# Six-axis industrial robot arm, 16 kg class

**Who and why**
- Cell builders order it from our catalogue for machine tending, handling and light assembly in small and mid-size factories.
- Their own fitters look after it, so it must be repairable on site.

**What it must do**
- Carry 16 kg (160 N) at the tool flange, with the load's centre up to 150 mm ahead of the face and 120 mm off its axis.
- Carry a further 10 kg (100 N) of equipment on the forearm.
- Reach 1,610 mm from the base axis to the wrist centre.
- Work all the way round its base, with no dead sector.
- Tilt the tool at least 115° each way.
- Turn at 140°/s or more on the three main axes, and 300, 300 and 550°/s on the wrist axes.
- Repeat a position within 0.1 mm.
- Hold its load when power fails.

**What it must fit**
- Floor plate: three M20 anchors, evenly spaced on a 500 mm circle.
- Fixed base with its sockets: within 750 x 600 mm of floor.
- Tools: ISO 9409-1-50-7-M6.
- Our present cabinet: six 400 V drive outputs of 8 A continuous, 24 V, an RS-422 position link; one size 16 B power plug and one M23 data plug.

**Environment and service**
- IP65, with oil mist and coolant splash.
- Wrist exchanged on site within an hour.
- Every joint re-zeroed on site.

**Mass, volume and cost**
- 235 kg without tools.
- 1,500 a year.
- Works cost of €11,000 without cabinet; tooling pays back within the first year.

**Our shop**
- Machining, assembly and painting in house; the usual suppliers for sheet work, plastics, forgings, castings, weldments, gears, rubber, electronics and catalogue drives.

---

## What the stretched arm asks of each joint

The reach divides into 260 mm from the base axis to the shoulder, 680 mm of link arm and 670 mm of forearm. The shoulder stands 675 mm above the floor.

The worst case at rest is the arm stretched out level. The load's centre then lies 680 + 670 + 158 + 150 = 1,658 mm from the shoulder. I estimate 25 kg for the link arm, 37 kg for the forearm with its motors and 13 kg for the wrist. The shoulder carries 265 N m from the load, 77 from the forearm equipment, and about 83, 247 and 172 from the three links: some 845 N m. The elbow carries about 250 N m.

At the wrist, the load's lever is √(308² + 120²) = 331 mm. That puts 53 N m on the roll and bend axes, and 160 x 0.12 = 19 N m on the flange axis.

## Three main joints without a counterbalance

A spring or gas counterbalance would relieve the shoulder, but it adds mass, cost and a wearing part. A 2.9 kW servo motor gives 10.5 N m, and 10.5 x 125 = 1,312 N m before losses. With a reducer rated at 1,225 N m, I rate the joint at 1,100 N m and leave the counterbalance out. The elbow's smaller reducer, rated at 600 N m, would be overloaded here by the stretched arm at rest.

Axis 1 takes the same motor and reducer, which doubles the order quantity and helps the cost. The elbow has a 1.5 kW motor and the 600 N m reducer, rated at 580 N m. All three are two-stage cycloidal units, chosen for low lost motion. Their own main bearings carry the links, so the castings need no separate joint bearings.

At 156°/s, or 26 rpm, the motors turn at about 3,250 rpm; their limit is 4,500.

The shoulder's peak torque of 2,800 N m passes through twelve M12 screws on a 104 mm circle. That is 4.5 kN each, needing 30 kN of clamp at a friction of 0.15. Under a bare 18 mm head this presses about 270 MPa into the aluminium. Hardened 24 mm washers bring it below 100 MPa. A fully tightened class 8.8 screw gives about 42 kN and so 136 MPa, still under the alloy's yield of at least 165.

## Wrist motors behind the elbow

Motors in the wrist would make short drive trains. But three of 3 kg each, moved from behind the elbow to the wrist centre, add about 9 x 9.81 x 0.925 = 82 N m at the shoulder. That is a third of its margin, and cables would have to cross the wrist joints.

So the three 0.6 kW motors stand behind the elbow and drive nested shafts of 32, 22 and 12 mm. The middle motor drives the inner shaft directly; toothed belts drive the two tubes. The roll axis passes 35 mm under the elbow axis, so the elbow's input, 34 mm across there, clears the outer tube by 2 mm.

Overall ratios are 75, 55 and 26 to 1, and the joints are rated at 76, 78 and 33 N m. At 330, 330 and 615°/s no motor exceeds about 4,130 rpm.

The tool head is a fork round a narrow barrel. One cheek sits on the bend reducer and the other on a 40 x 62 mm ball bearing. A one-sided head would save a casting but leave the whole overhang to the reducer's bearing. Behind the barrel the housing narrows to 64 mm high, which lets the head swing 130° each way.

## A full turn with a solid stop

A fixed lug between the two buffers of axis 1 would cost 82° of the circle and leave 278°. Instead the lug is welded to a loose steel ring. The buffers drag the ring 48° either way until its slots end on two dowels. Buffer, lug and dowels meet at ±187°, and the controller stops at ±185°.

## Castings for the links, sheet for the covers

The column, link arm and forearm are hollow and carry bosses on many sides. Weldments would need many parts and stress relief. Metal dies of this size are hard to pay back in a year at 1,500 pieces. They are therefore sand castings in A356-T6, with cores, 1.5° of draft and 3 mm of machining stock.

The forearm's slimmest tube is 102 mm across with an 8 mm wall. Even the elbow's full peak of 1,500 N m gives only 29 MPa there, against a fatigue strength of about 60, so stiffness and casting set the wall.

The base does not move, so it is ductile iron, sand-cast. One anchor stands 375 mm from the line of the other two, so the shoulder's peak torque alone pulls on an M20 with 2,800 / 0.375 = 7.5 kN. The arm's weight and its acceleration forces come on top.

The trunk is cored up round the reducer's seat, and its wall is some 7 mm thick. A solid ring there and 1 mm more wall would add 4.5 kg. The shoulder's peak torque puts about 8 MPa on this wall and leans the trunk by 0.16 mm at the load's centre while it lasts; the extra millimetre would win back only 0.02 mm.

Smaller shapes that leave a metal mould freely are die castings: gear case, fork cheek, belt cover, connector boxes and the two rings either side of the roll reducer. The wrist housing and the fork need cores, so they are sand-cast. Drum, lids, plates and bracket are laser-cut, with no tooling to repay. Most shafts are turned from alloy steel and ground at their seats.

## Cables round the joints

Cables through the joint centres would be best protected. But each main reducer has its input pinion there, in a bore of 26 mm or less, and the conduits there are about 42 and 49 mm across.

Twelve motor cables therefore lie in a 1,120 mm loop that rolls between the base trunk and a sheet drum. The drum is aluminium and weighs 2.1 kg; in steel it would weigh 6.1. A loop hanging outside would take floor space. Further loops pass the shoulder and elbow. No cable enters the wrist. Two boxes at the back hold the power socket, and the data socket with the board that reads the resolvers.

## Assembly and service

The robot is built upward: base, reducer, stop ring, column, shoulder drive, link arm. Forearm and wrist are built on benches. The locating dowels of the main reducers are also pressed in on the bench, with the carrier supported, so the force does not pass through the bearings.

The wrist's three splines slide into the forearm's shafts, and six M8 screws hold it from the forearm side, so it changes as one unit. Sprung-pin gauges find zero on axes 1 to 5 by dropping into a notch on the next link. Axis 6 has two engraved marks.

## Check against the brief

The model does not yet have the three changes called for below: it still has a base frame some 6 kg too heavy, cable inserts that swell in oil, and stops on the three main axes that are not sized to halt the full load at full speed unaided.

**Load, motion and holding.** Payload at its stated offset and forearm equipment: met in joint torque at rest on every axis; the wrist's belts, gears and bearings, and acceleration at full load, are to be tested. Reach: met, 1,610 mm. Full turn: met, 370°. Tilt: met, 130° each way against 115°. Speeds: met by motor speed and ratio, at 156, 330, 330 and 615°/s against 140, 300, 300 and 550. Repeatability: to be tested. Holding: met. The shoulder brake gives 22 x 125 = 2,750 N m against 845, the elbow's 1,125 against 250, and each wrist brake at least 105 N m against 53 or less from the load.

**Fits.** Anchor circle and tool flange: met, with three M20 holes on 500 mm, and seven M6 threads and a pin hole on 50 mm. Base: met, about 638 x 523 mm with its sockets, within 750 x 600. Cabinet: met in continuous current, 6.5 A at most of the 8 A, and both plugs are as given; peak current is to be tested.

**Environment and service.** IP65 and the one-hour wrist exchange: to be tested. First the cable inserts must change from EPDM, which swells in oil mist, to a conductive oil-resistant rubber such as NBR. Repair on site: not shown; motors and wrist unscrew, but changing belts, reducers and pressed-in bearings with a fitter's tools has to be tried. Re-zeroing: met, with a dial gauge on axes 1 to 5; axis 6 is set by eye.

**Mass, volume and cost.** Mass: missed. The parts add up to an estimated 234 kg. Some 47 m of cable with its conduits and plugs adds about 5 kg and the oil about 2, which makes 241 kg against 235. Before release the base frame, which does not move, must lose another 6 kg, about 0.8 litres of iron, plus whatever the stronger stops called for below add. Most of that has to come out of the foot, which carries the anchors; its stiffness then has to be worked out again, and the robot weighed with its cables and oil in, as this leaves nothing to spare. The processes suit 1,500 a year. Works cost and tooling payback: not costed, and to be worked out from suppliers' prices before release; the shared main drives, sand castings and laser-cut parts serve them.

**Weak spots.**
- The moving cable loops bend more tightly than is usual for long life, so the cable set is a wearing part. Its life is still open: the loops must be run until they fail, then widened or given a fixed time for renewal, before the robot is released.
- The buffers cushion an overrun that the drive and brake have already slowed. They do not absorb full speed, and are renewed after a crash. This one cannot stay: should drive or brake fail, the arm could break through and hit someone. Before release, the stops of the three main axes and what holds them must be sized and tested to halt the full load at full speed unaided.
- The bend axis's side belt, in the wrist, can be checked and tensioned from outside, but changing it means taking off the gear case.
- Thick lugs and pads on the castings need chills or risers of their own.

design.py (build123d, millimetres) builds the pieces and their assembly, and ends with product, the parts list, where each made piece names the folder of its shop programs. Its other words: bodies: what moves as one, the first standing still; joins: how the copies of a body hold; joints: a tree, each at 0 in the pose drawn; stops: copies that meet at the end of a range; couples: gears, screws, belts and cables; followers: pushed along until they touch; springs: their two ends; order: each copy with the way it comes from, and how far; show: about six seconds of the product at work; stands: false if it is held, hung or bolted down; mounted: what a wall, door or bench holds; pushed: stays until it is moved on; part_of: the larger machine; yearly: how many are made in a year; spec: the ratings, loads, sizes and flows of such a product; drives: what moves each axis; tools: tool points with their payload; harnesses: wires and cables with their ends, holds and runs, cut to length. Part 1 of 5:

FILE: design.py
"""Six-axis industrial robot: 16 kg payload, 1610 mm reach, about 241 kg with cables and oil (235 kg allowed).

Each link is drawn in its own frame: X runs along the link, Y along the shoulder and elbow axes, Z across.
"""

import math
from collections import defaultdict
from functools import cache
from types import SimpleNamespace as Sizes
from typing import NamedTuple

from build123d import *


X, Y, Z, ORIGIN = Vector(1, 0, 0), Vector(0, 1, 0), Vector(0, 0, 1), Vector(0, 0, 0)

# ---------------------------------------------------------------- axes
SHOULDER = Vector(260, 0, 675)
LINK_LENGTH = 680
FOREARM_LENGTH = 670
ROLL_DROP = 35  # axis 4 passes under axis 3
FLANGE_REACH = 158
POSE = {"A1": 0, "A2": -90, "A3": 135, "A4": 0, "A5": -45, "A6": 22.5}
LIMITS = {"A1": (-185, 185), "A2": (-155, 35), "A3": (-130, 154), "A4": (-350, 350), "A5": (-130, 130), "A6": (-350, 350)}
OVERRUN = 2  # the buffers stand this far past the controller's limits
MASTERING = {"A1": 0, "A2": -90, "A3": 90, "A4": 0, "A5": 0}  # where each gauge's pin drops into its notch

# ---------------------------------------------------------------- shop practice
STOCK = 3  # machining allowance of the castings
DRAFT = math.tan(math.radians(1.5))
LEAD_IN = 0.5
SLIP, WIDE_SLIP = 0.04, 0.1  # play of a pilot in its bore: bored to 100 across, and larger
PRESS, SEAT_STRAIN = 0.01, 0.0004  # interference of a C3 bearing on its ground shaft (k5), and in its bore (M6) for each mm across; shoulders take the thrust
FLOAT = 0.02  # play of an outer ring that slides into its bore (H7)
PIN_PRESS, SEAL_PRESS = 0.03, 0.3  # of a large pin or a bush, before its own oversize, and of a rubber-cased seal
GASKET, GASKET_SET = 0.5, 0.42  # free and clamped
O_RING, O_RING_STEP = 2, (2.7, 1.6)  # cord; width and depth of its step
PITCH = {3: 0.5, 4: 0.7, 5: 0.8, 6: 1, 8: 1.25, 10: 1.5, 12: 1.75, 20: 2.5}
CLEARANCE = {3: 3.4, 4: 4.5, 5: 5.5, 6: 6.6, 8: 9, 10: 11, 12: 13.5, 20: 22}
CAP_HEAD = {3: (5.5, 2.5), 4: (7, 3), 5: (8.5, 4), 6: (10, 5), 8: (13, 6), 10: (16, 8), 12: (18, 10)}  # ISO 4762: head, key
BUTTON_HEAD = {4: (7.6, 2.2, 2.5), 6: (10.5, 3.3, 4)}  # ISO 7380: head, height, key
COUNTERBORE = {4: 8, 5: 10, 6: 11, 8: 14, 10: 18, 12: 20}
WASHERS = {10: (10.5, 20, 2), 12: (13, 24, 2.5)}  # ISO 7089, 300 HV: bore, outside, thickness
DOWEL = Sizes(d=6, length=16, hole=9)
FLANGE_DOWEL = Sizes(d=5, length=10, pcd=30)
BEND_DOWEL_PCD = 32  # the dowel of axis 5 stands inside the ring of screw heads
SEALING_WASHER = Sizes(bore=6.2, d=10, thick=1)  # DIN 7603
LID_WASHER = Sizes(bore=3.2, d=6, thick=0.5)
STEADY_BUSH = Sizes(bore=10.02, d=12, oversize=0.04, length=10, shaft=9.98)  # ISO 3547: housing 12 H7, shaft 10 f7
SMALL_KEY = Sizes(w=3, h=3, length=10, sunk=1.8, hub=1.4)  # DIN 6885
TUBE_KEY = Sizes(w=3, h=3, length=10, sunk=1.4, hub=1.8)  # the same key in a thin drive tube, whose pulley is also pressed on
MEDIUM_KEY = Sizes(w=5, h=5, length=16, sunk=3, hub=2.3)
CENTRE_KEY = Sizes(w=5, h=5, length=16, sunk=2, hub=3.3)  # the same key in the centre shaft, where it shares the motor's keyway
LARGE_KEY = Sizes(w=8, h=7, length=25, sunk=4, hub=3.3)
BEARINGS = {"6900": (10, 22, 6), "6203": (17, 40, 12), "6804": (20, 32, 7), "6806": (30, 42, 7), "6908": (40, 62, 12), "3902": (15, 28, 10)}
KEEPER = 4.5  # from an outer ring to the screws whose washers keep it in
SEALS = {"Pinion seal": (20, 35, 7), "Bend input seal": (17, 35, 7), "Cross shaft seal": (12, 19, 5), "Centre input seal": (10, 14, 3)}  # shaft, bore, width
# DIN 471: groove, thickness, width, lug, gap
CIRCLIPS = {10: (9.6, 1, 1.8, 3.3, 2.4), 17: (16.2, 1, 2.3, 3.8, 3.3), 20: (19, 1.2, 2.6, 4, 3.6), 30: (28.6, 1.5, 3.5, 5, 4.2)}
CIRCLIP_GROOVE = {10: 1.1, 17: 1.1, 20: 1.3, 30: 1.6}
SPLINE = Sizes(module=0.5, length=16, neck=8, play=0.02, lead=(1.3, 2.5))  # a close sliding fit, with a cone that finds the socket

# ---------------------------------------------------------------- bought drives
MAIN_MOTOR = Sizes(square=150, diagonal=146, length=200, plate=14, corner=14, spigot=130, pcd=165, screw=10, shaft=24, reach=50, key=LARGE_KEY, end=6, knob=15,
                   seams=(30, 87, 144), sockets=((104, 0, 28), (167, 0, 28)), socket=26)
ELBOW_MOTOR = Sizes(square=130, diagonal=128, length=182, plate=12, corner=12, spigot=110, pcd=145, screw=8, shaft=24, reach=50, key=LARGE_KEY, end=6, knob=14,
                    seams=(26, 74, 130), sockets=((90, 0, 32), (148, 0, 18)), socket=26)
WRIST_MOTOR = Sizes(square=74, diagonal=92, length=190, plate=8, corner=6, spigot=60, pcd=75, screw=5, shaft=14, reach=30, key=MEDIUM_KEY, end=5, knob=0,
                    seams=(22, 95, 150), sockets=((118, -14, 16), (168, 14, 16)), socket=20)
MOTOR_SPIGOT = 3  # length of the spigot, and of the shaft's collar
MOTOR_SEAL = (30, 47, 7)  # the motors of axes 1 and 2 open onto gear oil
TAKE_UP = 1.5  # each way, in the slots of a wrist motor's flange (ISO 155)
SOCKET_MOUTH = 22  # from a socket's post to its mouth
MAIN_REDUCER = Sizes(body=170, flange=204, thick=17, pcd=188, count=16, screw=10, below=42, face=49, output=140, out_pcd=104, out_count=12, out_screw=12,
                     bore=150, journal=120, layer=14, pin_circle=142, pin=6, throw=1.25, module=1, eccentric=26, post=20, stem=22)
ELBOW_REDUCER = Sizes(body=150, flange=186, thick=17, pcd=168, count=16, screw=8, below=40, face=31, output=122, out_pcd=92, out_count=12, out_screw=10,
                      bore=132, journal=106, layer=11, pin_circle=124, pin=5, throw=1.1, module=0.8, eccentric=22, post=17, stem=20)
RING_PINS, PINION_TEETH, CRANK_TEETH, SPUR_FACE = 40, 20, 62, 8  # 1 + 40 x 62 / 20 = 125 to 1
POST_ANGLES = (68, 112, 248, 292)
PILOT = 3  # each link takes its reducer's output this deep
ROLL_UNIT = Sizes(body=115, flange=147, thick=11, pcd=132, count=12, screw=5, sunk=0, below=32.5, face=25, output=97, out_pcd=72, out_count=12, out_screw=5, shaft=44, ratio=50)
ROLL_INPUT = Sizes(d=54, length=7, bore=36, pcd=45, count=6)
BEND_UNIT = Sizes(body=80, flange=104, thick=10, pcd=93, count=12, screw=5, sunk=0, below=14, face=25, output=62, out_pcd=46, out_count=8, out_screw=6, shaft=14, ratio=35)
FLANGE_UNIT = Sizes(body=62, flange=83, thick=12, pcd=72, count=8, screw=4, sunk=4.4, below=14, face=16, output=40, out_pcd=22, out_count=6, out_screw=4, shaft=14, ratio=35)
BEVEL = Sizes(module=1.5, teeth=24, face=7, toe=12, back=26, hub=28, thinned=0.02)  # lapped mitre gears; toe and back from the apex
SHIM, SHIM_D = 1, {10: 16, 17: 24}  # DIN 988 rings behind each gear, picked in thickness to set its mesh
BELT = Sizes(pitch=5, width=10, back=0.9, land=0.6, tooth=((1.25, 1.2), (1.8, 0)), face=12, groove=(1.25, 3.8, 2.7))  # AT5, ISO 17396
MOTOR_PULLEY = Sizes(teeth=22, bore=14, key=MEDIUM_KEY, hub=13, hub_d=24)
ROLL_PULLEY = Sizes(teeth=33, bore=30, key=TUBE_KEY, hub=6, hub_d=36)
BEND_PULLEY = Sizes(teeth=26, bore=20, key=TUBE_KEY, hub=6, hub_d=26)
SMALL_PULLEY = Sizes(teeth=27, bore=10, key=SMALL_KEY, hub=1, hub_d=15)
LARGE_PULLEY = Sizes(teeth=36, bore=10, key=SMALL_KEY, hub=1, hub_d=15)
ROLL_BELT, BEND_BELT, SIDE_BELT = (ROLL_PULLEY, MOTOR_PULLEY, 60), (BEND_PULLEY, MOTOR_PULLEY, 56), (LARGE_PULLEY, SMALL_PULLEY, 66)
IDLER = Sizes(x=51, throw=3, journal=14, head=19, head_height=2)  # a bearing on an eccentric inside each side belt, drawn at mid travel

# ---------------------------------------------------------------- end stops and zero gauges
BUFFER = Sizes(d=30, length=30, stud=8, stud_length=14)
ELBOW_BUFFER = Sizes(d=30, length=15, stud=8, stud_length=14)
WRIST_BUFFER = Sizes(d=20, length=15, stud=6, stud_length=10)
GAUGE = Sizes(thread=10, probe=12, pitch=1, shank=7, hexagon=14, collar=5, length=21, guide=8, chamber=6, reach=12.5)  # reach: from its seat to the face that it feels
FEELER = Sizes(d=4, tip=0.6, out=4, head=5.8, head_height=3.5)
FEELER_SPRING = Sizes(wire=0.5, outer=5.6, active_coils=6, free_length=13, fitted_length=9)
FEELER_CLIP = Sizes(groove=3.2, d=7, thick=0.6, width=0.7, mouth=2.7)  # DIN 6799
NOTCH = Sizes(angle=120, depth=1.2, length=8, mark=0.4)
HOLDER = Sizes(width=25, thick=10, nose=10, tail=48, rows=(29, 41), stagger=5)  # measured from the gauge

# ---------------------------------------------------------------- base
FOOT = Sizes(tip=288, lobe=90, flank=226, edge=12, top=40, slope=13, anchor_circle=500, anchor_seat=20, pocket=96, stock=5)
TRUNK = Sizes(top=341, r=126, wall=8, floor=11, rib=14, ring=41, collar=10)  # ring: height left solid under the reducer's flange; collar: wall round its seat
BACK_WALL = Sizes(face=226, sheet=19.05, half=75, low=41, top=384, window=50, screws=50, gauge=213)
DRUM = Sizes(r=211, sheet=1.9, bend=2, low=42, high=378, gap=0.3, tongue=7, screws=(120, 300), tab_hole=216.5)
RIM = Sizes(sheet=4.76, low=356, high=384, start=0.4, end=156, screw_z=370, screws=(40, 90, 140))
SEAM_STRIP = Sizes(sheet=4.76, half_angle=4, low=100, high=313)
LINER = Sizes(sheet=4, low=43, high=377, start=0.3, end=156, relief=4.5, relief_height=224, notch=1.4, notch_depth=12)  # the loop of axis 1 glides on it
TRAILING = Sizes(bore=205, d=258, sheet=12.7, r=116, play=1.4, rest=25, slots=(105, 255))
TRAILING_LUG = Sizes(inside=103.5, width=24, height=32, half_angle=11)
STOP_DOWEL = Sizes(shank=15, sunk=30, d=16, lift=0.5, head=22, head_height=2.3)
BOX = Sizes(side=150, depth=90, wall=5, floor=6, corner=10, heights=(128, 290), floor_screws=100, lid_screws=132, lid=4.76, stagger=37)
MOTOR_SOCKET = Sizes(length=113, body=93, width=43, height=29, cut=(82, 35), holes=(103, 32))  # size 16 B heavy-duty bulkhead housing
DATA_SOCKET = Sizes(flange=26, cut=20, holes=19.8, drop=45)  # M23 flange socket
BOARD = Sizes(length=120, width=80, thick=1.6, holes=(110, 70), rise=15, standoff=12)

# ---------------------------------------------------------------- column
DECK = Sizes(under=387, top=420, rim=403, flat=150, brim=212,
             outline=((215, 0), (196, 92), (140, 178), (55, 242), (-45, 266), (-135, 248), (-192, 175), (-218, 85), (-224, 0)))
CUP = Sizes(x=128, y=142, wall=12, height=566, rise_x=0.58, rise_y=0.56, motor=447, filler=429)
NECK = Sizes(r=140, left=-67, right=18, wall=11, heel=100, toe=170, foot_r=30, seat=-40, boss=112, motor=55, adapter=146)
DECK_PAD = Sizes(front=216, left=-77, right=56, top=423)
STOP_BLOCK = Sizes(angle=205, inside=103.5, width=50, r=119, half_angle=30, pins=(118, 141), screws=27, grip=19)  # r and half_angle: to the tips of its buffers
STOP_PIN = Sizes(d=16, length=40)
LIFTING = {"front": (190, 55, 404), "rear": (245, 115, 401)}  # radius, angle to either side and height of the seats for M12 eyebolts
SHOULDER_STOP = Sizes(r=115, y=-100, half=20, lug=(100, 164), lug_y=-84.5, rib_y=-122, buffer=BUFFER, gauge=154)
RIB_FRONT, RIB_THREADS = (X - Z).normalized(), [Vector(306, -82, 530), Vector(207, -90, 432)]  # for the user's hose brackets; grub screws keep them clean
HUB_FLOOR = 22
HUB_SEAL = 60  # O-ring inside the screw circles of the link arm, whose screws stay dry
DECK_SEAL = 130  # O-ring outside the screw circle of the column, whose screws stand in the oil

# ---------------------------------------------------------------- link arm
LINK = Sizes(inner=-132, wall=11, full=0.92, ends=(95, 78), hubs=(85, 76), pockets=(68, 61), floors=(24, 20), clamps=(86, 596), conduit_y=-200)
# The conduit leaves the back of the arm, leaning inward, in one wide loop that twists as axis 3 turns and so bends little
OUTLET = Sizes(x=285, y=-232, z=129, lean=30, shelf=22, edge=13, window=(72, 64), window_y=-235)
LINK_BOW = ((-95, -160), (-50, -190), (0, -221), (50, -243), (100, -258), (165, -271), (245, -279), (330, -282), (410, -281), (490, -275), (540, -266), (590, -250), (640, -228), (710, -190), (758, -166))
LINK_DEPTH = ((0, 95), (60, 94), (200, 86), (350, 78), (500, 73), (620, 77), (680, 78))  # half of it
ELBOW_STOP = Sizes(r=120, y=-94, half=18, lug=(115, 165), lug_y=-74, land=18, buffer=ELBOW_BUFFER, gauge=154)

# ---------------------------------------------------------------- forearm
# x, half width, underside, top, fullness
FOREARM_ROWS = ((-156, 46, -158, 95, 1), (-100, 46, -160, 95, 1), (-40, 47, -150, 95, 1), (20, 48, -130, 89, 0.95), (80, 49, -112, 75, 0.86), (140, 50, -100, 55, 0.76),
                (200, 51, -93, 37, 0.66), (255, 51, -89, 24, 0.6), (305, 51, -87, 18, 0.56), (355, 51, -86, 16, 0.55))
FOREARM = Sizes(wall=8, barrel=95, seat=-80, gear_wall=-26, ports=-56, port_angle=-22.5, motor=50, flare=338, collar=392, end=415, r=80, rear_wall=12, boss=280)
# Round-ended bosses along the back of the forearm: middle, length, width, height of the top and of the root inside the casting
LOAD_PAD = Sizes(x=91, length=90, width=72, top=86, root=30, threads=(50, 36))
PLATE_PAD = Sizes(x=-44, length=96, width=52, top=101, root=84)
BRACKET_PAD = Sizes(x=196, length=68, width=48, top=54, root=12)
BOSS = Sizes(flare=10, edge=5, blend=8)
WRIST_MOTOR_FACES = {"A4": -128, "A5": -153, "A6": -200}  # stepped, one belt behind the other
SHAFTS = Sizes(roll=(32, 25, 376), bend=(22, 15, 346), flange=(12, 7, 322))  # outside, bore, front end
SLEEVE = Sizes(step=-142, nose=50, bore=54, lip=1.2, pass_d=58, play=0.15)
# An oval hatch over each motor belt
HATCH = Sizes(length=44, width=76, ear=9, sheet=3.04, window=(24, 42), screws=58, places={"upper": (-128.5, 97), "lower": (-103.5, -162)})
COUPLING = Sizes(d=24, rear=-190, length=39, shaft_end=-169)

# ---------------------------------------------------------------- wrist, about the point where its axes meet
CROSS = 85  # from the bend axis to each of the two outer cross shafts
ROOT = Sizes(seat=-195, r=78, spigot=112, pcd=132, count=6, grip=18, gauge=-171)
ROLL_FLANGE = Sizes(r=74, skirt=-177.5, face=-156, spigot=88, nose=48, screws=(92, 84), grip=14)
# x, half width, half height, fullness; the waist lets the head swing to 130 degrees
NECK_ROWS = ((-161, 73, 73, 0.55), (-142, 69, 67, 0.56), (-124, 62, 55, 0.62), (-105, 54, 42, 0.74), (-85, 46, 34, 0.88), (-65, 40, 32, 0.95), (-45, 37, 32, 0.95), (-20, 36, 32, 0.95))
BARREL = Sizes(r=44, left=-40, right=38, bulge=65, trunnion=-34, cap=40, nose=50, tail=-118, tail_half=35)
GEAR_CASE = Sizes(seat=72, lid=66, screw_r=57, tail_screws=(-107, 24), grip=15, blend=60, port=(-66, 49.5, -34.5))  # its screws pass the reducer, so both come off as one with the belt
BELT_PLUG = Sizes(thread=16, pitch=1.5, length=6, head=20, height=2.5)
WRIST_STOP = Sizes(along=119, dish=11)  # where the head meets its buffers
BEND_GAUGE = Sizes(y=88, face=61.5, lug=10, half=10)
FORK = Sizes(r=57, nose=40, inner=-43, floor=-57, outer=-80, rim=10, chamber=26, head=42, seat=127, bridge=(70, 112, 48), right=76)
FORK_CHEEK = Sizes(r=62, bore=108, arm=98, crown=110)
BELT_COVER = Sizes(rim=5, crown=11, wall=4)
CARTRIDGE = Sizes(d=40, flange=58, thick=7, pcd=49, end=58)  # carriers of the cross shafts
STUB_COLLAR = Sizes(recess=55, depth=2, thick=1.7, side_play=0.2, end_play=0.1)  # the gear case's foot laps it, and so keeps the stub cartridge in
TOOL_FLANGE = Sizes(d=78, spigot=63, bore=31.5, pcd=50, step=6)  # ISO 9409-1-50-7-M6

# ---------------------------------------------------------------- harness
ARM_CLAMP = Sizes(bore=49, width=86, height=66, length=30, screws=66, screw=70)  # DIN 3015 block clamps
DRUM_CLAMP = Sizes(bore=42, width=71, height=58, length=30, screws=52, screw=60)
SMALL_CLAMP = Sizes(bore=23, width=50, height=36, length=30, screws=33, screw=40)
STRAP = Sizes(height=49, width=86, length=20, sheet=2, screws=70)
P_CLIP = Sizes(bore=32, height=37, length=15, sheet=2, screws=56, tail=36)  # DIN 3016, rubber lined; one screw, at half of "screws" from the middle
BRACKET = Sizes(sheet=3.42, bend=3.5, angle=95, width=56, heel=12, foot=14, screws=32, corner=8, knee=18, reach=90, rise=78, eye=29, skew=22)
COUPLER = Sizes(d=62, length=30, socket=49, depth=26, bore=32.5, thread=40, pitch=1.5, stub=15, across_flats=46, nut=11)  # EN 60423 M40
RING_LUG = 1
INSERT = Sizes(length=24, collar=12, d=38, middle=7, wall=2.5, squeeze=0.3, pcd=24)
# A hole for each cable, round the insert from the top
INSERT_HOLES = {"Power": {"6": 7.2, "1": 8.8, "base": 4.2, "3": 7.2, "5": 7.2, "4": 7.2, "arm": 3.7, "2": 8.8}, "Signal": dict.fromkeys("465312", 5.4)}
LOOP_R = 167  # the slack for axis 1 rolls between trunk and drum
LOOP_ANGLES = Sizes(base=112, bend=-15, deck=78, branch=118, slot=160, rear=192, riser=220)


# ================================================================ features
class Seat(NamedTuple):
    """A machined round face, pocket or bore, sunk from `at` against `up`."""
    name: str
    up: Vector
    at: Vector
    d: float
    depth: float
    cored: float = 0
    above: float = 0
    fit: bool = False


class Groove(NamedTuple):
    """A ring groove in a machined face; d is its outside."""
    name: str
    up: Vector
    at: Vector
    d: float
    width: float
    depth: float


class Flat(NamedTuple):
    """A machined rectangular face; `walled` if metal stands beside it."""
    name: str
    up: Vector
    at: Vector
    length: float
    width: float
    above: float = 2 * STOCK
    walled: bool = False


class Holes(NamedTuple):
    """A pattern of holes; kind is drill, tap, ream or flat (a counterbore or spot face)."""
    name: str
    up: Vector
    points: list
    d: float
    depth: float
    kind: str = "drill"
    above: float = 0
    fine: float = 0

    @property
    def pitch(self):
        return self.fine or PITCH[self.d]

    @property
    def drilled(self):
        """Diameter and full depth of the drilled hole."""
        if self.kind == "tap":
            return round(self.d - self.pitch + 0.001, 1), self.depth + 2 * self.pitch
        return (round(self.d - (0.5 if self.d > 13 else 0.2), 1), self.depth + 1) if self.kind == "ream" else (self.d, self.depth)


class Notch(NamedTuple):
    """A V groove, milled along a line."""
    name: str
    up: Vector
    at: Vector
    along: Vector
    length: float = NOTCH.length
    depth: float = NOTCH.depth


class Round(NamedTuple):
    """A turned body along Z from 0: (diameter, length) steps and (diameter, start, width) grooves, outside and inside, and a cone (height, length) on its first end."""
    outside: list
    inside: list = ()
    grooves: list = ()
    reliefs: list = ()
    cone: tuple = ()

    @property
    def length(self):
        return sum(length for _, length in self.outside)


def plane(origin, up, x=None):
    return Plane(origin, x_dir=x or (Z if abs(up.X) > 0.99 else X - up * up.X), z_dir=up)


def place(origin, up=Z, x=None):
    return plane(origin, up, x).location


def polar(r, angle, z=0):
    return Vector(r * math.cos(math.radians(angle)), r * math.sin(math.radians(angle)), z)


def turn(vector, axis, angle):
    return vector.rotate(Axis(ORIGIN, axis), angle)


def ring(centre, up, pcd, count, start=None):
    """A bolt circle; it leaves its X axis free for a dowel."""
    start = 180 / count if start is None else start
    return [plane(centre, up).from_local_coords(polar(pcd / 2, start + 360 * k / count)) for k in range(count)]


def corners(centre, up, length, width):
    return [plane(centre, up).from_local_coords((u * length / 2, v * width / 2)) for u, v in ((1, 1), (-1, 1), (-1, -1), (1, -1))]


def shifted(points, by):
    return [p + by for p in points]


def dowel_hole(centre, up, pcd, press=False):
    return Holes("dowel hole", up, ring(centre, up, pcd, 1, 0), DOWEL.d + (-0.02 if press else 0.02), DOWEL.hole, "ream")


def spun(points, origin=ORIGIN, up=Z, blends=()):
    """A body of revolution from (radius, height) corners; blends are (corner's number, radius)."""
    with BuildPart() as body:
        with BuildSketch(Plane.XZ) as section:
            Polygon(*points, align=None)
            for k, radius in blends:
                fillet(section.vertices().sort_by_distance((*points[k], 0))[0], radius)
        revolve(axis=Axis.Z)
    return body.part.solid().moved(place(origin, up))


def rod(d, low, high, origin=ORIGIN, up=Z):
    return Solid.make_cylinder(d / 2, high - low, plane(origin + up * low, up))


def tube(d, bore, low, high):
    return spun([(bore / 2, low), (d / 2, low), (d / 2, high), (bore / 2, high)])


def contour(steps, side):
    """(radius, z) corners of turned steps, each open edge with its lead-in; side is 1 outside and -1 inside."""
    points, z = [], 0
    for k, (d, length) in enumerate(steps):
        rise = [side * (d - steps[j][0]) / 2 if 0 <= j < len(steps) else math.inf for j in (k - 1, k + 1)]
        first, last = (LEAD_IN if step >= 3 * LEAD_IN and d > 7 else 0 for step in rise)
        points += [(d / 2 - side * first, z), (d / 2, z + first), (d / 2, z + length - last), (d / 2 - side * last, z + length)]
        z += length
    return list(dict.fromkeys(points))


def outer_contour(body):
    points = contour(body.outside, 1)
    if body.cone:
        r, (height, length) = body.outside[0][0] / 2, body.cone
        points = [(r - height, 0), (r, length)] + [p for p in points if p[1] > length]
    return points


def turned(body):
    with BuildPart() as blank:
        add(spun(outer_contour(body) + (contour(body.inside, -1)[::-1] if body.inside else [(0, body.length), (0, 0)])))
        for d, start, width in body.grooves:
            add(tube(d + 12, d, start, start + width), mode=Mode.SUBTRACT)
        for d, start, width in body.reliefs:
            add(rod(d, start, start + width), mode=Mode.SUBTRACT)
    return blank.part


def cutters(feature):
    """The solids that a machined feature takes away."""
    f = feature
    if isinstance(f, Flat):
        return [Solid.extrude(plane(f.at, f.up) * rounded(f.length, f.width, 10), f.up * f.above)]
    if isinstance(f, Groove):
        return [tube(f.d, f.d - 2 * f.width, -f.depth, 0).moved(place(f.at, f.up))]
    if isinstance(f, Notch):
        flare = math.tan(math.radians(NOTCH.angle / 2))
        return [stack(lobes((-f.length / 2, 0, 0), (f.length / 2, 0, 0)), [(h - f.depth, -h * flare) for h in (0.02, f.depth + 0.5)], plane(f.at, f.up, f.along))]
    r, top = f.d / 2, f.above
    if isinstance(f, Seat):
        mouth = [(r, -LEAD_IN), (r + LEAD_IN, 0), (0, 0)] if f.fit else [(r, top), (0, top)]
        return [spun([(0, -f.depth), (r, -f.depth), *mouth], f.at, f.up)]
    core, deep = f.drilled
    tip = 0 if f.kind == "flat" else core / 2 * math.tan(math.radians(20))
    hole = spun(list(dict.fromkeys([(0, -deep - tip), (core / 2, -deep), (core / 2, -f.depth), (r, -f.depth), (r, top), (0, top)])))
    return [hole.moved(place(p, f.up)) for p in f.points]


def machine(features):
    """Cuts faces, seats and holes into the piece that is being built."""
    for feature in features:
        add(cutters(feature), mode=Mode.SUBTRACT)


def named(*features):
    return {feature.name: feature for feature in features}


def rounded(length, width, r, at=(0, 0), angle=0):
    with BuildSketch() as sketch:
        with Locations(at):
            RectangleRounded(length, width, r, rotation=angle)
    return sketch.face()


def hull(*circles):
    """The outline round (x, y, radius) circles, which are listed anticlockwise."""
    pairs = list(zip(circles, circles[1:] + circles[:1]))
    normals = [math.degrees(math.atan2(b[1] - a[1], b[0] - a[0]) - math.acos((a[2] - b[2]) / math.dist(a[:2], b[:2]))) for a, b in pairs]
    edges = []
    for k, (a, b) in enumerate(pairs):
        sweep = (normals[k] - normals[k - 1]) % 360
        arc = [Vector(a[:2]) + polar(a[2], normals[k] - sweep * part) for part in (1, 0.5, 0)]
        edges += [Edge.make_three_point_arc(*arc), Edge.make_line(arc[-1], Vector(b[:2]) + polar(b[2], normals[k]))]
    return Face(Wire(edges))


def stack(outline, levels, on=Plane.XY):
    """A drafted body: outline(inset) at each (height, inset)."""
    return Solid.make_loft([(on.offset(height) * outline(inset)).outer_wire() for height, inset in levels], ruled=True)


def side_stack(outline, levels):
    """The same along Y, for outlines in X and Z."""
    return stack(outline, [(-y, inset) for y, inset in levels], Plane.XZ)


def drafted(*heights, parting=0):
    return [(h, abs(h - parting) * DRAFT) for h in heights]


def pad(length, width, r, at=(0, 0), angle=0):
    return lambda inset: rounded(length - 2 * inset, width - 2 * inset, r - inset, at, angle)


def lobes(*circles):
    return lambda inset: hull(*[(x, y, r - inset) for x, y, r in circles])


def oval(x, y0, y1, z0, z1, full, pull):
    """A section across X. full: 0.55 an ellipse, 1 nearly square. Both halves lean in from the parting."""
    middle, wide, high = Vector(x, (y0 + y1) / 2, (z0 + z1) / 2), Y * (y1 - y0) / 2, Z * (z1 - z0) / 2

    def handle(spoke, toward):
        return middle + spoke + (toward - spoke.normalized() * DRAFT * abs(toward.dot(pull))) * full

    spokes = [wide, high, -wide, -high, wide]
    return Wire([Edge.make_bezier(middle + a, handle(a, b), handle(b, a), middle + b) for a, b in zip(spokes, spokes[1:])])


def flowing(rows, pull):
    return Solid.make_loft([oval(*row, pull) for row in rows])


def faired(table, x):
    """The value at x on a smooth curve through (x, value) pairs."""
    def slope(k):
        a, b = table[max(k - 1, 0)], table[min(k + 1, len(table) - 1)]
        return (b[1] - a[1]) / (b[0] - a[0])

    k = max(j for j in range(len(table) - 1) if table[j][0] <= x)
    (x0, a), (x1, b) = table[k], table[k + 1]
    t, h = (x - x0) / (x1 - x0), x1 - x0
    return (1 + 2 * t) * (1 - t) ** 2 * a + t * (1 - t) ** 2 * h * slope(k) + t * t * (3 - 2 * t) * b + t * t * (t - 1) * h * slope(k + 1)


def flank(module, teeth, backlash, steps=3):
    """(radius, half angle of the tooth) from root to tip of a 20 degree involute."""
    r, pressure = module * teeth / 2, math.radians(20)
    base, root = r * math.cos(pressure), r - 1.25 * module
    low = max(base, root)
    points = []
    for radius in sorted({root, *(low + (r + module - low) * k / steps for k in range(steps + 1))}):
        roll = math.acos(min(base / radius, 1))
        points.append((radius, math.degrees((math.pi * module / 2 - backlash) / (2 * r) + math.tan(pressure) - pressure - math.tan(roll) + roll)))
    return points


def gear_outline(module, teeth, backlash, phase=0, steps=3):
    side = flank(module, teeth, backlash, steps)
    tooth = [(r, -a) for r, a in side] + side[::-1]
    return [polar(r, a + 360 * (k + phase) / teeth) for k in range(teeth) for r, a in tooth]


def prism(points, low, high):
    return Solid.extrude(Face(Wire.make_polygon(shifted(points, Z * low))), Z * (high - low))


def cut_teeth(module, teeth, backlash, low, high, steps=3):
    add(rod(module * (teeth + 4), low, high).cut(prism(gear_outline(module, teeth, backlash, steps=steps), low, high)), mode=Mode.SUBTRACT)


def spline_teeth(bore):
    return round(bore / SPLINE.module) + 2


def socket_outline(bore):
    """The broached teeth that take a spline."""
    teeth, slope = spline_teeth(bore), math.tan(math.radians(20))
    r = SPLINE.module * teeth / 2
    side = [(r + h, math.degrees((math.pi * SPLINE.module / 4 - h * slope) / r)) for h in (-SPLINE.module - 0.05, 1.2 * SPLINE.module)]
    return [polar(radius, a + 360 * k / teeth) for k in range(teeth) for radius, a in [(s, -a) for s, a in side] + side[::-1]]


def key_shape(key, d, z, height=None):
    """A parallel key, or its seat, on the +X side of a shaft."""
    with BuildPart() as shape:
        with BuildSketch(plane(Vector(d / 2 - key.sunk, 0, z), X)):
            SlotOverall(key.length, key.w)
        extrude(amount=height or key.h)
    return shape.part


def cut_keyway(key, bore, low, high):
    with Locations((0, 0, low)):
        Box(bore / 2 + key.hub, key.w + 0.02, high - low, align=(Align.MIN, Align.CENTER, Align.MIN), mode=Mode.SUBTRACT)


def belt_track(wheels):
    """For (centre, pitch radius) wheels listed clockwise: each with the direction in which the belt meets it, the angle wrapped, and the run that follows."""
    pairs = [(b - a, r - s) for (a, r), (b, s) in zip(wheels, wheels[1:] + wheels[:1])]
    leaves = [math.degrees(math.atan2(gap.Y, gap.X) + math.acos(step / gap.length)) for gap, step in pairs]
    return [(*wheels[k], leaves[k - 1], (leaves[k - 1] - leaves[k]) % 360, math.sqrt(gap.length ** 2 - step ** 2)) for k, (gap, step) in enumerate(pairs)]


def belt_wheels(belt):
    """The wheels on which an endless belt lies taut: a motor belt sets its motor's distance, and a side belt its idler's height."""
    first, second, teeth = belt
    r1, r2 = (pulley.teeth * BELT.pitch / (2 * math.pi) for pulley in (first, second))
    idler = BEARINGS["3902"][1] / 2 + BELT.land + BELT.tooth[0][1] + 0.06
    low, high = 10, 100
    while high - low > 1e-6:
        size = (low + high) / 2
        wheels = [(ORIGIN, r1), (Vector(IDLER.x, size), idler), (X * CROSS, r2)] if belt is SIDE_BELT else [(ORIGIN, r1), (X * size, r2)]
        slack = sum(r * math.radians(wrap) + run for _, r, _, wrap, run in belt_track(wheels)) < teeth * BELT.pitch
        low, high = (size, high) if slack else (low, size)
    return wheels


def belt_point(track, s, h):
    """The point s along the loop, clockwise from where it meets the first pulley, and h outside the pitch line."""
    for centre, r, start, wrap, run in track:
        arc = r * math.radians(wrap)
        if s < arc + run:
            return centre + polar(r + h, start - math.degrees(min(s, arc) / r)) + polar(max(s - arc, 0), start - wrap - 90)
        s -= arc + run


def pulley_length(pulley):
    return pulley.hub + BELT.face + 3


def pulley_middle(pulley):
    return pulley.hub + 1 + BELT.face / 2


def pilot_bore(d):
    return d + (SLIP if d <= 100 else WIDE_SLIP)


def bearing_bore(bearing):
    """Diameter and depth of an outer ring's press seat."""
    return round(bearing[1] * (1 - SEAT_STRAIN), 3), bearing[2]


def motor_seat(axis, motor, at, up, depth, cored, start=45, play=0, sealed=True):
    """Spigot bore, O-ring step and four threads of a motor flange."""
    step = [Seat(f"{axis} motor O-ring step", up, at, motor.spigot + 2 * O_RING_STEP[0], O_RING_STEP[1], motor.spigot)] if sealed else []
    return [Seat(f"{axis} motor bore", up, at, motor.spigot + play if play else pilot_bore(motor.spigot), depth, cored, fit=not play), *step,
            Holes(f"{axis} motor threads", up, ring(at, up, motor.pcd, 4, start), motor.screw, max(2 * motor.screw + 2, 14), "tap")]


def reducer_seat(unit, at, up, depth, cored, sealed=True, start=None, thread_depth=0):
    """Pilot bore, O-ring step and thread circle for a reducer's case."""
    step = [Seat("reducer O-ring step", up, at, unit.body + 2 * O_RING_STEP[0], O_RING_STEP[1], unit.body)] if sealed else []
    return [Seat("reducer bore", up, at, pilot_bore(unit.body), depth, cored, fit=True), *step,
            Holes("reducer threads", up, ring(at, up, unit.pcd, unit.count, start), unit.screw, thread_depth or 2 * unit.screw + 3, "tap")]


def dowel_circle(unit):
    return BEND_DOWEL_PCD if unit is BEND_UNIT else unit.out_pcd


def output_seat(axis, unit, at, up, floor):
    """Pilot, screw holes and dowel hole for a reducer's output, whose face lies at `at`."""
    return [Seat(f"{axis} pilot", up, at + up * PILOT, pilot_bore(unit.output), PILOT, fit=True),
            Holes(f"{axis} screw holes", up, ring(at, up, unit.out_pcd, unit.out_count), CLEARANCE[unit.out_screw], floor + STOCK + 1),
            dowel_hole(at, up, dowel_circle(unit))._replace(name=f"{axis} dowel hole")]


def hub_seal(axis, at, up):
    return Seat(f"{axis} O-ring recess", up, at, HUB_SEAL + 2 * O_RING, O_RING_STEP[1])


class Clamp(NamedTuple):
    """Where a block clamp, strap or clip stands, and the way the harness runs through it."""
    size: Sizes
    at: Vector
    up: Vector
    along: Vector

    @property
    def centre(self):
        return self.at + self.up * self.size.height / 2

    def threads(self, name):
        across = self.up.cross(self.along) * self.size.screws / 2
        return Holes(name, self.up, [self.at - across] if self.size is P_CLIP else [self.at + across, self.at - across], 6, 14, "tap")


def buffer_seat(stop, angle, side):
    """Point and direction of a buffer that the link arm's lug meets when it lies at this angle about Y."""
    return turn(Vector(stop.r, stop.y, -side * (stop.half + stop.buffer.length)), Y, angle), turn((Z * side - Y * DRAFT).normalized(), Y, angle)


def buffer_land(at, up, half, r):
    """Two corner circles that bound a flat seat, in X and Z."""
    across = up.cross(Y) * (half - r)
    return [(p.X, p.Z, r) for p in (at - up * r - across, at - up * r + across)]


def buffer_threads(size, seats):
    return [Holes(f"buffer thread {k}", up, [at], size.stud, size.stud_length + 2, "tap", 2) for k, (at, up) in enumerate(seats, 1)]


def gauge_thread(at, up, depth):
    return Holes("gauge thread", up, [at], GAUGE.thread, depth + 2 * GAUGE.pitch, "tap", fine=GAUGE.pitch)


def holder_points(side):
    """The places of a gauge holder's two screws (1) or two dowels (-1)."""
    return [Vector(x, side * way * HOLDER.stagger) for x, way in zip(HOLDER.rows, (1, -1))]


def holder_seat(on):
    """Face, threads and dowel holes for a gauge holder that lies on this plane, with its gauge at the origin."""
    screws, dowels = ([on.from_local_coords(p) for p in holder_points(side)] for side in (1, -1))
    return [Flat("holder face", on.z_dir, on.from_local_coords((sum(HOLDER.rows) / 2 - 3, 0)), 42, 42, STOCK + 1, True),
            Holes("holder threads", on.z_dir, screws, 5, 12.5, "tap"), Holes("holder dowel holes", on.z_dir, dowels, DOWEL.d - 0.02, DOWEL.hole, "ream")]


def keeper_threads(size, at, up):
    return Holes("keeper threads", up, ring(at, up, BEARINGS[size][1] + 2 * KEEPER, 2), 4, 10, "tap")


def oil_port(name, at, up, depth):
    """A port for a DIN 906 M10x1 taper plug."""
    return Holes(name, up, [at], 10, depth, "tap", 2, fine=1)


def tooling_holes(up, points, depth):
    # The first holes in a casting, which bolt it to the mill's fixtures
    return Holes("tooling holes", up, points, CLEARANCE[6], depth)


def roofed(shape, ridge, out, pull, lean=DRAFT):
    """Drafts an end face both ways from the parting."""
    for side in (1, -1):
        shape = shape.split(Plane(ridge, z_dir=out + pull * side * lean), Keep.BOTTOM)
    return shape


# ================================================================ base
BASE_CLAMP = Clamp(DRUM_CLAMP, polar(LOOP_R, LOOP_ANGLES.base, FOOT.top + 10), Z, polar(1, LOOP_ANGLES.base + 90))
TRUNK_TOP = Z * TRUNK.top
ANCHORS = ring(Z * FOOT.anchor_seat, Z, FOOT.anchor_circle, 3, 0)
BOX_CENTRES = [Vector(-BACK_WALL.face, 0, z) for z in BOX.heights]
EARTH_POINT = polar(LOOP_R - 6, 180, FOOT.top - 2)
SUMP = MAIN_REDUCER.below + 10
SUMP_DRAIN = Vector(0, TRUNK.r, TRUNK.top - SUMP + 4)
BACK_SCREWS = [Vector(-DRUM.tab_hole, k * BACK_WALL.screws, 0) for k in (-1, 0, 1)]
BACK_DOWELS = [(a + b) / 2 + Z * BACK_WALL.low for a, b in zip(BACK_SCREWS, BACK_SCREWS[1:])]
STOP_DOWELS = [polar(TRAILING.r, TRAILING.rest + angle, TRUNK.top) for angle in TRAILING.slots]
BASE_CUTS = named(
    tooling_holes(Z, ring(Z * (FOOT.top + 1), Z, 348, 6), 18),
    Flat("sole", -Z, X * 29, 2 * FOOT.tip - 36, 2 * FOOT.tip - 30, FOOT.stock),
    Flat("trunk top", Z, TRUNK_TOP, 2 * TRUNK.r + 10, 2 * TRUNK.r + 10),
    *reducer_seat(MAIN_REDUCER, TRUNK_TOP, Z, MAIN_REDUCER.below + 1, MAIN_REDUCER.body - 10),
    Holes("stop dowel holes", Z, STOP_DOWELS, STOP_DOWEL.shank - PIN_PRESS, STOP_DOWEL.sunk + 1, "ream"),
    Holes("anchor spot faces", Z, ANCHORS, 48, 0, "flat", 4),
    Holes("anchor holes", -Z, shifted(ANCHORS, -Z * FOOT.anchor_seat), CLEARANCE[20], FOOT.anchor_seat + 3),
    Holes("locating holes", -Z, [polar(FOOT.flank - 16, angle) for angle in (90, 270)], 16, 16, "ream"),
    BASE_CLAMP.threads("clamp threads"),
    Holes("earth spot face", Z, [EARTH_POINT], 16, 0, "flat", 3),
    Holes("earth thread", Z, [EARTH_POINT], 6, 12, "tap"),
    Flat("back plate seat", Z, Vector(-DRUM.tab_hole, 0, BACK_WALL.low), 36, 2 * BACK_WALL.half + 20, STOCK + 1, True),
    Holes("back plate counterbores", -Z, BACK_SCREWS, COUNTERBORE[8], 12, "flat"),
    Holes("back plate holes", -Z, BACK_SCREWS, CLEARANCE[8], BACK_WALL.low + STOCK + 1),
    Holes("back plate dowel holes", Z, BACK_DOWELS, DOWEL.d - 0.02, DOWEL.hole, "ream"),
    Holes("drain way", Y, [SUMP_DRAIN], 7, TRUNK.r - MAIN_REDUCER.body / 2 + 10, above=2),
    oil_port("A1 drain", SUMP_DRAIN, Y, 12))


def foot_outline(inset):
    """Three lobes, one for each anchor, joined by flat arcs."""
    reach = FOOT.tip - FOOT.lobe
    gap = FOOT.flank - reach / 2
    sweep = (gap ** 2 + 0.75 * reach ** 2 - FOOT.lobe ** 2) / (2 * (gap - FOOT.lobe))
    meet = X * reach + (X * reach - polar(FOOT.flank - sweep, 60)).normalized() * (FOOT.lobe - inset)
    before = Vector(meet.X, -meet.Y)
    third = [Edge.make_three_point_arc(before, X * (FOOT.tip - inset), meet), Edge.make_three_point_arc(meet, polar(FOOT.flank - inset, 60), turn(before, Z, 120))]
    return Face(Wire([edge.rotate(Axis.Z, angle) for angle in (0, 120, 240) for edge in third]))


TRUNK_ROOT = TRUNK.r + math.tan(math.radians(1.1)) * (TRUNK.top - FOOT.top)


@cache
def base_skin():
    top = TRUNK.top + STOCK
    with BuildPart() as skin:
        add(stack(foot_outline, [(-FOOT.stock, -0.2), (FOOT.edge, 0.6), (FOOT.top - 4, FOOT.slope - 4), (FOOT.top, FOOT.slope)]))
        add(stack(pad(BACK_WALL.sheet + 3, 2 * BACK_WALL.half + 4, 3, (-DRUM.tab_hole, 0)), [(-FOOT.stock, -1.3), (BACK_WALL.low + STOCK, 0)]))
        add(spun([(0, 10), (TRUNK_ROOT + 12, 10), (TRUNK_ROOT + 12, FOOT.top), (TRUNK_ROOT, FOOT.top), (TRUNK.r, top), (0, top)], blends=[(3, 6)]))  # trunk
        add([spun([(0, FOOT.top - 2), (TRUNK.rib + 6, FOOT.top - 2), (TRUNK.rib, top), (0, top)], p - TRUNK_TOP) for p in STOP_DOWELS])  # ribs round the stop dowels
        add(stack(pad(DRUM_CLAMP.width + 4, DRUM_CLAMP.length + 4, 5, tuple(polar(LOOP_R - 3, LOOP_ANGLES.base))[:2], LOOP_ANGLES.base), [(FOOT.top - 2, -1), (BASE_CLAMP.at.Z, 0)]))
        add([spun([(0, 2), (FOOT.pocket / 2 - 3, 2), (FOOT.pocket / 2 + 3, 30), (0, 30)], anchor + polar(12, 120 * k), blends=[(1, 5)]) for k, anchor in enumerate(ANCHORS)], mode=Mode.SUBTRACT)
        add(spun([(0, -SUMP), (MAIN_REDUCER.body / 2 - 5, -SUMP), (MAIN_REDUCER.body / 2 - STOCK, STOCK), (0, STOCK)], TRUNK_TOP, blends=[(1, 5)]), mode=Mode.SUBTRACT)
    return skin.part


@cache
def base_rooms():
    # The hollow of the trunk and the pockets between the ribs of the sole
    ceiling = TRUNK.top - SUMP - TRUNK.floor
    with BuildPart() as room:
        collar, ring_foot = MAIN_REDUCER.body / 2 + TRUNK.collar, TRUNK.top - TRUNK.ring
        add(spun([(0, -30), (197, -30), (200, -FOOT.stock), (TRUNK_ROOT + 2 - TRUNK.wall, -FOOT.stock), (TRUNK.r + 1 - TRUNK.wall, ring_foot),
                  (collar, ring_foot), (collar, ceiling), (0, ceiling)], blends=[(4, 8), (5, 8), (6, 8)]))
        add(rod(26, -45, 5, SUMP_DRAIN, Y), mode=Mode.SUBTRACT)  # boss of the drain way
        with PolarLocations(0, 6, 30):
            add(stack(lobes(*[(*tuple(polar(170, angle))[:2], 24) for angle in (-14, 14)]), [(-FOOT.stock - 1, 0), (FOOT.top - 18, 2), (FOOT.top - 14, 6)]))
    return [room.part]


def make_base_frame():
    with BuildPart() as frame:
        add(base_skin())
        add(base_rooms(), mode=Mode.SUBTRACT)
        machine(BASE_CUTS.values())
    return frame.part


BACK_PLANE = Plane(-X * BACK_WALL.face, x_dir=Y, z_dir=X)
BACK_CUTS = named(
    Holes("foot threads", -Z, shifted(BACK_SCREWS, Z * BACK_WALL.low), 8, 19, "tap"),
    Holes("dowel holes", -Z, BACK_DOWELS, DOWEL.d + 0.02, DOWEL.hole, "ream"),
    Notch("A1 notch", Z, Vector(-BACK_WALL.gauge, 0, BACK_WALL.top), X),
    Holes("box threads", -X, [p for centre in BOX_CENTRES for p in corners(centre, -X, BOX.floor_screws, BOX.floor_screws)], 6, 12, "tap"),
    *[Holes(f"drum threads {name}", Y * side, [Vector(-DRUM.tab_hole, side * BACK_WALL.half, z) for z in DRUM.screws], 6, 12, "tap") for name, side in (("right", 1), ("left", -1))])


def back_outline():
    with BuildSketch() as outline:
        with Locations((0, BACK_WALL.low)):
            Rectangle(2 * BACK_WALL.half, BACK_WALL.top - BACK_WALL.low, align=(Align.CENTER, Align.MIN))
        with Locations(*[(0, z - BOX.stagger) for z in BOX.heights]):
            Circle(BACK_WALL.window / 2, mode=Mode.SUBTRACT)
    return outline.face()


def make_back_plate():
    with BuildPart() as plate:
        extrude(BACK_PLANE * back_outline(), BACK_WALL.sheet, dir=X)
        machine(BACK_CUTS.values())
    return plate.part


DRUM_START = -math.degrees(DRUM.tongue / DRUM.r)
DRUM_END = 180 - math.degrees(math.asin((BACK_WALL.half + DRUM.sheet + DRUM.bend) / (DRUM.r + DRUM.bend)))
DRUM_MIDDLE = (DRUM.low + DRUM.high) / 2
# The left half is the right one upside down, with the rim's screw holes along its other edge
RIM_HOLES = {side: [Holes("rim hole", polar(1, angle), [polar(DRUM.r, angle, DRUM_MIDDLE + side * (RIM.screw_z - DRUM_MIDDLE))], CLEARANCE[4], DRUM.sheet + 2, above=1) for angle in RIM.screws] for side in (1, -1)}
RIM_THREADS = [Holes("rim thread", polar(1, angle), [polar(DRUM.r + RIM.sheet, angle, RIM.screw_z)], 4, RIM.sheet + 2, "tap", 1) for angle in RIM.screws]
SEAM_THREADS = Holes("seam threads", X, [Vector(DRUM.r - DRUM.sheet, 0, z) for z in DRUM.screws], 6, SEAM_STRIP.sheet + 2, "tap", 1)


def rolled(r, sheet, low, high, start, end):
    with BuildPart() as shell:
        with BuildSketch(Plane.XZ.rotated((0, 0, start))):
            with Locations((r, low)):
                Rectangle(sheet, high - low, align=Align.MIN)
        revolve(axis=Axis.Z, revolution_arc=end - start)
    return shell.part


def seam_cut():
    """What each half loses along the seam: it keeps a tongue for one screw and is notched for the other half's."""
    with BuildSketch() as cut:
        with Locations((DRUM.gap, 0)):
            Rectangle(2 * DRUM.tongue, DRUM.high + 1, align=(Align.MAX, Align.MIN))
        with Locations((0, DRUM.screws[0])):
            Rectangle(2 * DRUM.tongue + 4 * DRUM.gap, 2 * DRUM.tongue + 4 * DRUM.gap)
        with Locations((0, DRUM.screws[1])):
            Rectangle(2 * DRUM.tongue + 2, 2 * DRUM.tongue, mode=Mode.SUBTRACT)
            Circle(CLEARANCE[6] / 2)
    return cut.sketch


def drum_half(side):
    knee, outer = polar(DRUM.r + DRUM.bend, DRUM_END), DRUM.bend + DRUM.sheet
    with BuildPart() as wall:
        with BuildSketch(Plane.XY.offset(DRUM.low)):
            with BuildLine():
                for r, bend in ((DRUM.r, DRUM.bend), (DRUM.r - DRUM.sheet, outer)):
                    CenterArc(ORIGIN, r, DRUM_START, DRUM_END - DRUM_START)
                    CenterArc(knee, bend, 270, DRUM_END - 90)
                    Line(knee - Y * bend, (-BACK_WALL.face, knee.Y - bend))
                Line(polar(DRUM.r, DRUM_START), polar(DRUM.r - DRUM.sheet, DRUM_START))
                Line((-BACK_WALL.face, knee.Y - DRUM.bend), (-BACK_WALL.face, knee.Y - outer))
            make_face()
        extrude(amount=DRUM.high - DRUM.low, dir=Z)
        extrude(Plane.YZ * seam_cut(), DRUM.r + 1, dir=X, mode=Mode.SUBTRACT)
        machine([Holes("tab holes", Y, shifted(BACK_CUTS["drum threads right"].points, Y * 3), CLEARANCE[6], 5), *RIM_HOLES[side]])
    return wall.part


def make_drum_right():
    return drum_half(1)


def make_drum_left():
    return drum_half(-1)


def make_rim_half():
    with BuildPart() as band:
        add(rolled(DRUM.r, RIM.sheet, RIM.low, RIM.high, RIM.start, RIM.end))
        machine(RIM_THREADS)
    return band.part


LINER_R = DRUM.r - DRUM.sheet - LINER.sheet
# Heights and angles of the relief for the seam strip, and of the notches for the rim's screw heads along both edges
LINER_NOTCHES = [(DRUM_MIDDLE - LINER.relief_height / 2, DRUM_MIDDLE + LINER.relief_height / 2, 0, LINER.relief),
                 *[(edge - LINER.notch_depth, edge + LINER.notch_depth, angle - LINER.notch, angle + LINER.notch) for edge in (LINER.low, LINER.high) for angle in RIM.screws]]


def make_drum_liner():
    with BuildPart() as liner:
        add(rolled(LINER_R, LINER.sheet, LINER.low, LINER.high, LINER.start, LINER.end))
        add([rolled(LINER_R - 1, LINER.sheet + 2, *notch) for notch in LINER_NOTCHES], mode=Mode.SUBTRACT)
    return liner.part


def make_seam_strip():
    with BuildPart() as strip:
        add(rolled(DRUM.r - DRUM.sheet - SEAM_STRIP.sheet, SEAM_STRIP.sheet, SEAM_STRIP.low, SEAM_STRIP.high, -SEAM_STRIP.half_angle, SEAM_STRIP.half_angle))
        machine([SEAM_THREADS])
    return strip.part


TRAILING_TRAVEL = LIMITS["A1"][1] + OVERRUN - 180 + STOP_BLOCK.half_angle + TRAILING_LUG.half_angle
STOP_DOWEL_BODY = Round([(STOP_DOWEL.shank, STOP_DOWEL.sunk), (STOP_DOWEL.d, TRAILING.sheet + STOP_DOWEL.lift), (STOP_DOWEL.head, STOP_DOWEL.head_height)])

def trailing_outline():
    """A ring round the reducer's flange, with a slot for each stop dowel."""
    half = TRAILING_TRAVEL - math.degrees(TRAILING.play / 2 / TRAILING.r)
    with BuildSketch() as outline:
        Circle(TRAILING.d / 2)
        Circle(TRAILING.bore / 2, mode=Mode.SUBTRACT)
        for middle in TRAILING.slots:
            SlotArc(Edge.make_circle(TRAILING.r, start_angle=middle - half, end_angle=middle + half), STOP_DOWEL.d + TRAILING.play, mode=Mode.SUBTRACT)
    return outline.face()


def make_trailing_stop():
    """The column's buffers drag it by its lug until its slots end on the dowels, so that axis 1 passes a full turn and still has a stop."""
    with BuildPart() as stop:
        extrude(trailing_outline(), TRAILING.sheet, dir=Z)
    return stop.part


def mitred_bar(inside, width, height, through, angle):
    """Sawn from bar, with each end at this angle to X; one end passes through a given point."""
    ends = [(x, through.Y + (x - through.X) * math.tan(math.radians(angle))) for x in (inside, inside + width)]
    with BuildPart() as bar:
        with BuildSketch():
            Polygon(*[(x, -y) for x, y in ends], *ends[::-1], align=None)
        extrude(amount=height)
    return bar.part


def make_trailing_lug():
    return mitred_bar(TRAILING_LUG.inside, TRAILING_LUG.width, TRAILING_LUG.height, ORIGIN, TRAILING_LUG.half_angle)


def make_stop_dowel():
    """Pressed in to its shoulder; its head keeps the ring down."""
    return turned(STOP_DOWEL_BODY)


# Window and socket are staggered, so that the leads lie in an S and let the lid come well off
BOX_WINDOW = -X * BOX.stagger
BOX_CUTS = named(
    Flat("back", -Z, ORIGIN, BOX.side + 10, BOX.side + 10),
    Seat("window", -Z, BOX_WINDOW, BACK_WALL.window, BOX.floor + 2, BACK_WALL.window - 6),
    Holes("screw holes", -Z, corners(ORIGIN, Z, BOX.floor_screws, BOX.floor_screws), CLEARANCE[6], BOX.floor + 2),
    Flat("rim", Z, Z * BOX.depth, BOX.side + 10, BOX.side + 10),
    Holes("spot faces", Z, corners(Z * BOX.floor, Z, BOX.floor_screws, BOX.floor_screws), 14, 0, "flat", 2),
    Holes("lid threads", Z, corners(Z * BOX.depth, Z, BOX.lid_screws, BOX.lid_screws), 5, 12, "tap"))


def box_opening(inset):
    with BuildSketch() as opening:
        Rectangle(BOX.side - 2 * (BOX.wall + inset), BOX.side - 2 * (BOX.wall + inset))
        with GridLocations(BOX.side, BOX.side, 2, 2):
            RectangleRounded(32 + 2 * inset, 32 + 2 * inset, 6, mode=Mode.SUBTRACT)  # screw bosses
        fillet([v for v in opening.vertices() if max(abs(v.X), abs(v.Y)) > BOX.side / 2 - BOX.wall - inset - 0.01], 3)
    return opening.face()


@cache
def box_casting():
    top, lean = BOX.depth + 1.5, math.tan(math.radians(2))
    with BuildPart() as casting:
        add(stack(pad(BOX.side, BOX.side, BOX.corner), [(-1.5, -lean * top), (top, 0)]))
        add(stack(box_opening, [(BOX.floor + 1, lean * (top - BOX.floor)), (top, 0)]), mode=Mode.SUBTRACT)
        add(spun([(0, -2), (BACK_WALL.window / 2 - 3, -2), (BACK_WALL.window / 2 - 2, 10), (0, 10)], BOX_WINDOW), mode=Mode.SUBTRACT)
    return casting.part


def make_connector_box():
    with BuildPart() as box:
        add(box_casting())
        machine(BOX_CUTS.values())
    return box.part


def lid_outline():
    with BuildSketch() as lid:
        RectangleRounded(BOX.side, BOX.side, BOX.corner)
        with GridLocations(BOX.lid_screws, BOX.lid_screws, 2, 2):
            Circle(CLEARANCE[5] / 2, mode=Mode.SUBTRACT)
    return lid.face()


def make_box_gasket():
    with BuildPart() as gasket:
        with BuildSketch():
            add(lid_outline())
            add(box_opening(0), mode=Mode.SUBTRACT)
        extrude(amount=GASKET)
    return gasket.part


def make_power_lid():
    with BuildPart() as lid:
        with BuildSketch():
            add(lid_outline())
            with Locations((BOX.stagger, 0)):
                RectangleRounded(*MOTOR_SOCKET.cut[::-1], 2, mode=Mode.SUBTRACT)
        extrude(amount=BOX.lid)
        machine([POWER_LID_THREADS])
    return lid.part


def make_converter_lid():
    with BuildPart() as lid:
        with BuildSketch():
            add(lid_outline())
            with Locations((-DATA_SOCKET.drop, 0)):
                Circle(DATA_SOCKET.cut / 2, mode=Mode.SUBTRACT)
            with Locations(*STANDOFFS):
                Circle(CLEARANCE[3] / 2, mode=Mode.SUBTRACT)
        extrude(amount=BOX.lid)
        machine([DATA_LID_THREADS])
    return lid.part


POWER_LID_THREADS = Holes("socket threads", Z, corners(Vector(BOX.stagger, 0, BOX.lid), Z, *MOTOR_SOCKET.holes[::-1]), 4, BOX.lid + 2, "tap")
DATA_LID_THREADS = Holes("socket threads", Z, corners(Vector(-DATA_SOCKET.drop, 0, BOX.lid), Z, DATA_SOCKET.holes, DATA_SOCKET.holes), 3, BOX.lid + 2, "tap")
STANDOFFS = corners(X * BOARD.rise, Z, *BOARD.holes[::-1])


def make_resolver_board():
    with BuildPart() as board:
        with BuildSketch():
            Rectangle(BOARD.length, BOARD.width)
            with GridLocations(*BOARD.holes, 2, 2):
                Circle(1.6, mode=Mode.SUBTRACT)
        extrude(amount=BOARD.thick)
    return board.part


# ================================================================ column
A1_OUTPUT = Z * (TRUNK.top + MAIN_REDUCER.face)
A2_SEAT = SHOULDER + Y * NECK.seat
DECK_CLAMP = Clamp(DRUM_CLAMP, polar(LOOP_R, LOOP_ANGLES.deck, DECK.under + 6), -Z, polar(1, LOOP_ANGLES.deck + 90))
RISER_CLAMP = Clamp(ARM_CLAMP, polar(200, LOOP_ANGLES.riser, DECK.rim - 1), Z, polar(1, LOOP_ANGLES.riser + 106))
REAR_CLAMP = Clamp(SMALL_CLAMP, polar(192, LOOP_ANGLES.rear, DECK.rim - 1), Z, polar(1, LOOP_ANGLES.rear + 84))
SHOULDER_BUFFERS = [(SHOULDER + at, up) for at, up in (buffer_seat(SHOULDER_STOP, limit + side * OVERRUN, side) for limit, side in zip(LIMITS["A2"], (-1, 1)))]
BLOCK_BUFFERS = [(polar(STOP_BLOCK.r, side * STOP_BLOCK.half_angle, BUFFER.d / 2) - up * BUFFER.length, up) for side in (1, -1) for up in [polar(1, side * (STOP_BLOCK.half_angle + 90))]]
BLOCK_SCREWS = [Vector(STOP_BLOCK.pins[1], side * STOP_BLOCK.screws) for side in (1, -1)]
BLOCK_CUTS = named(
    Holes("counterbores", -Z, BLOCK_SCREWS, COUNTERBORE[10], BUFFER.d - STOP_BLOCK.grip, "flat"),
    Holes("screw holes", -Z, BLOCK_SCREWS, CLEARANCE[10], BUFFER.d),
    Holes("pin holes", Z, [Vector(x, 0, BUFFER.d) for x in STOP_BLOCK.pins], STOP_PIN.d + 0.02, STOP_PIN.length / 2 + 1, "ream"),
    *buffer_threads(BUFFER, BLOCK_BUFFERS))
DECK_GAUGE = Vector(-BACK_WALL.gauge, 0, BACK_WALL.top + GAUGE.reach)
SHOULDER_HOLDER = plane(SHOULDER + Vector(0, SHOULDER_STOP.lug_y + GAUGE.reach, SHOULDER_STOP.gauge), -Y, -Z)
DECK_TOOLING = [polar(r, angle, DECK.under - 2 * STOCK) for r, angle in ((190, 40), (225, 90), (235, 140), (190, 245), (235, 265), (200, 292))]
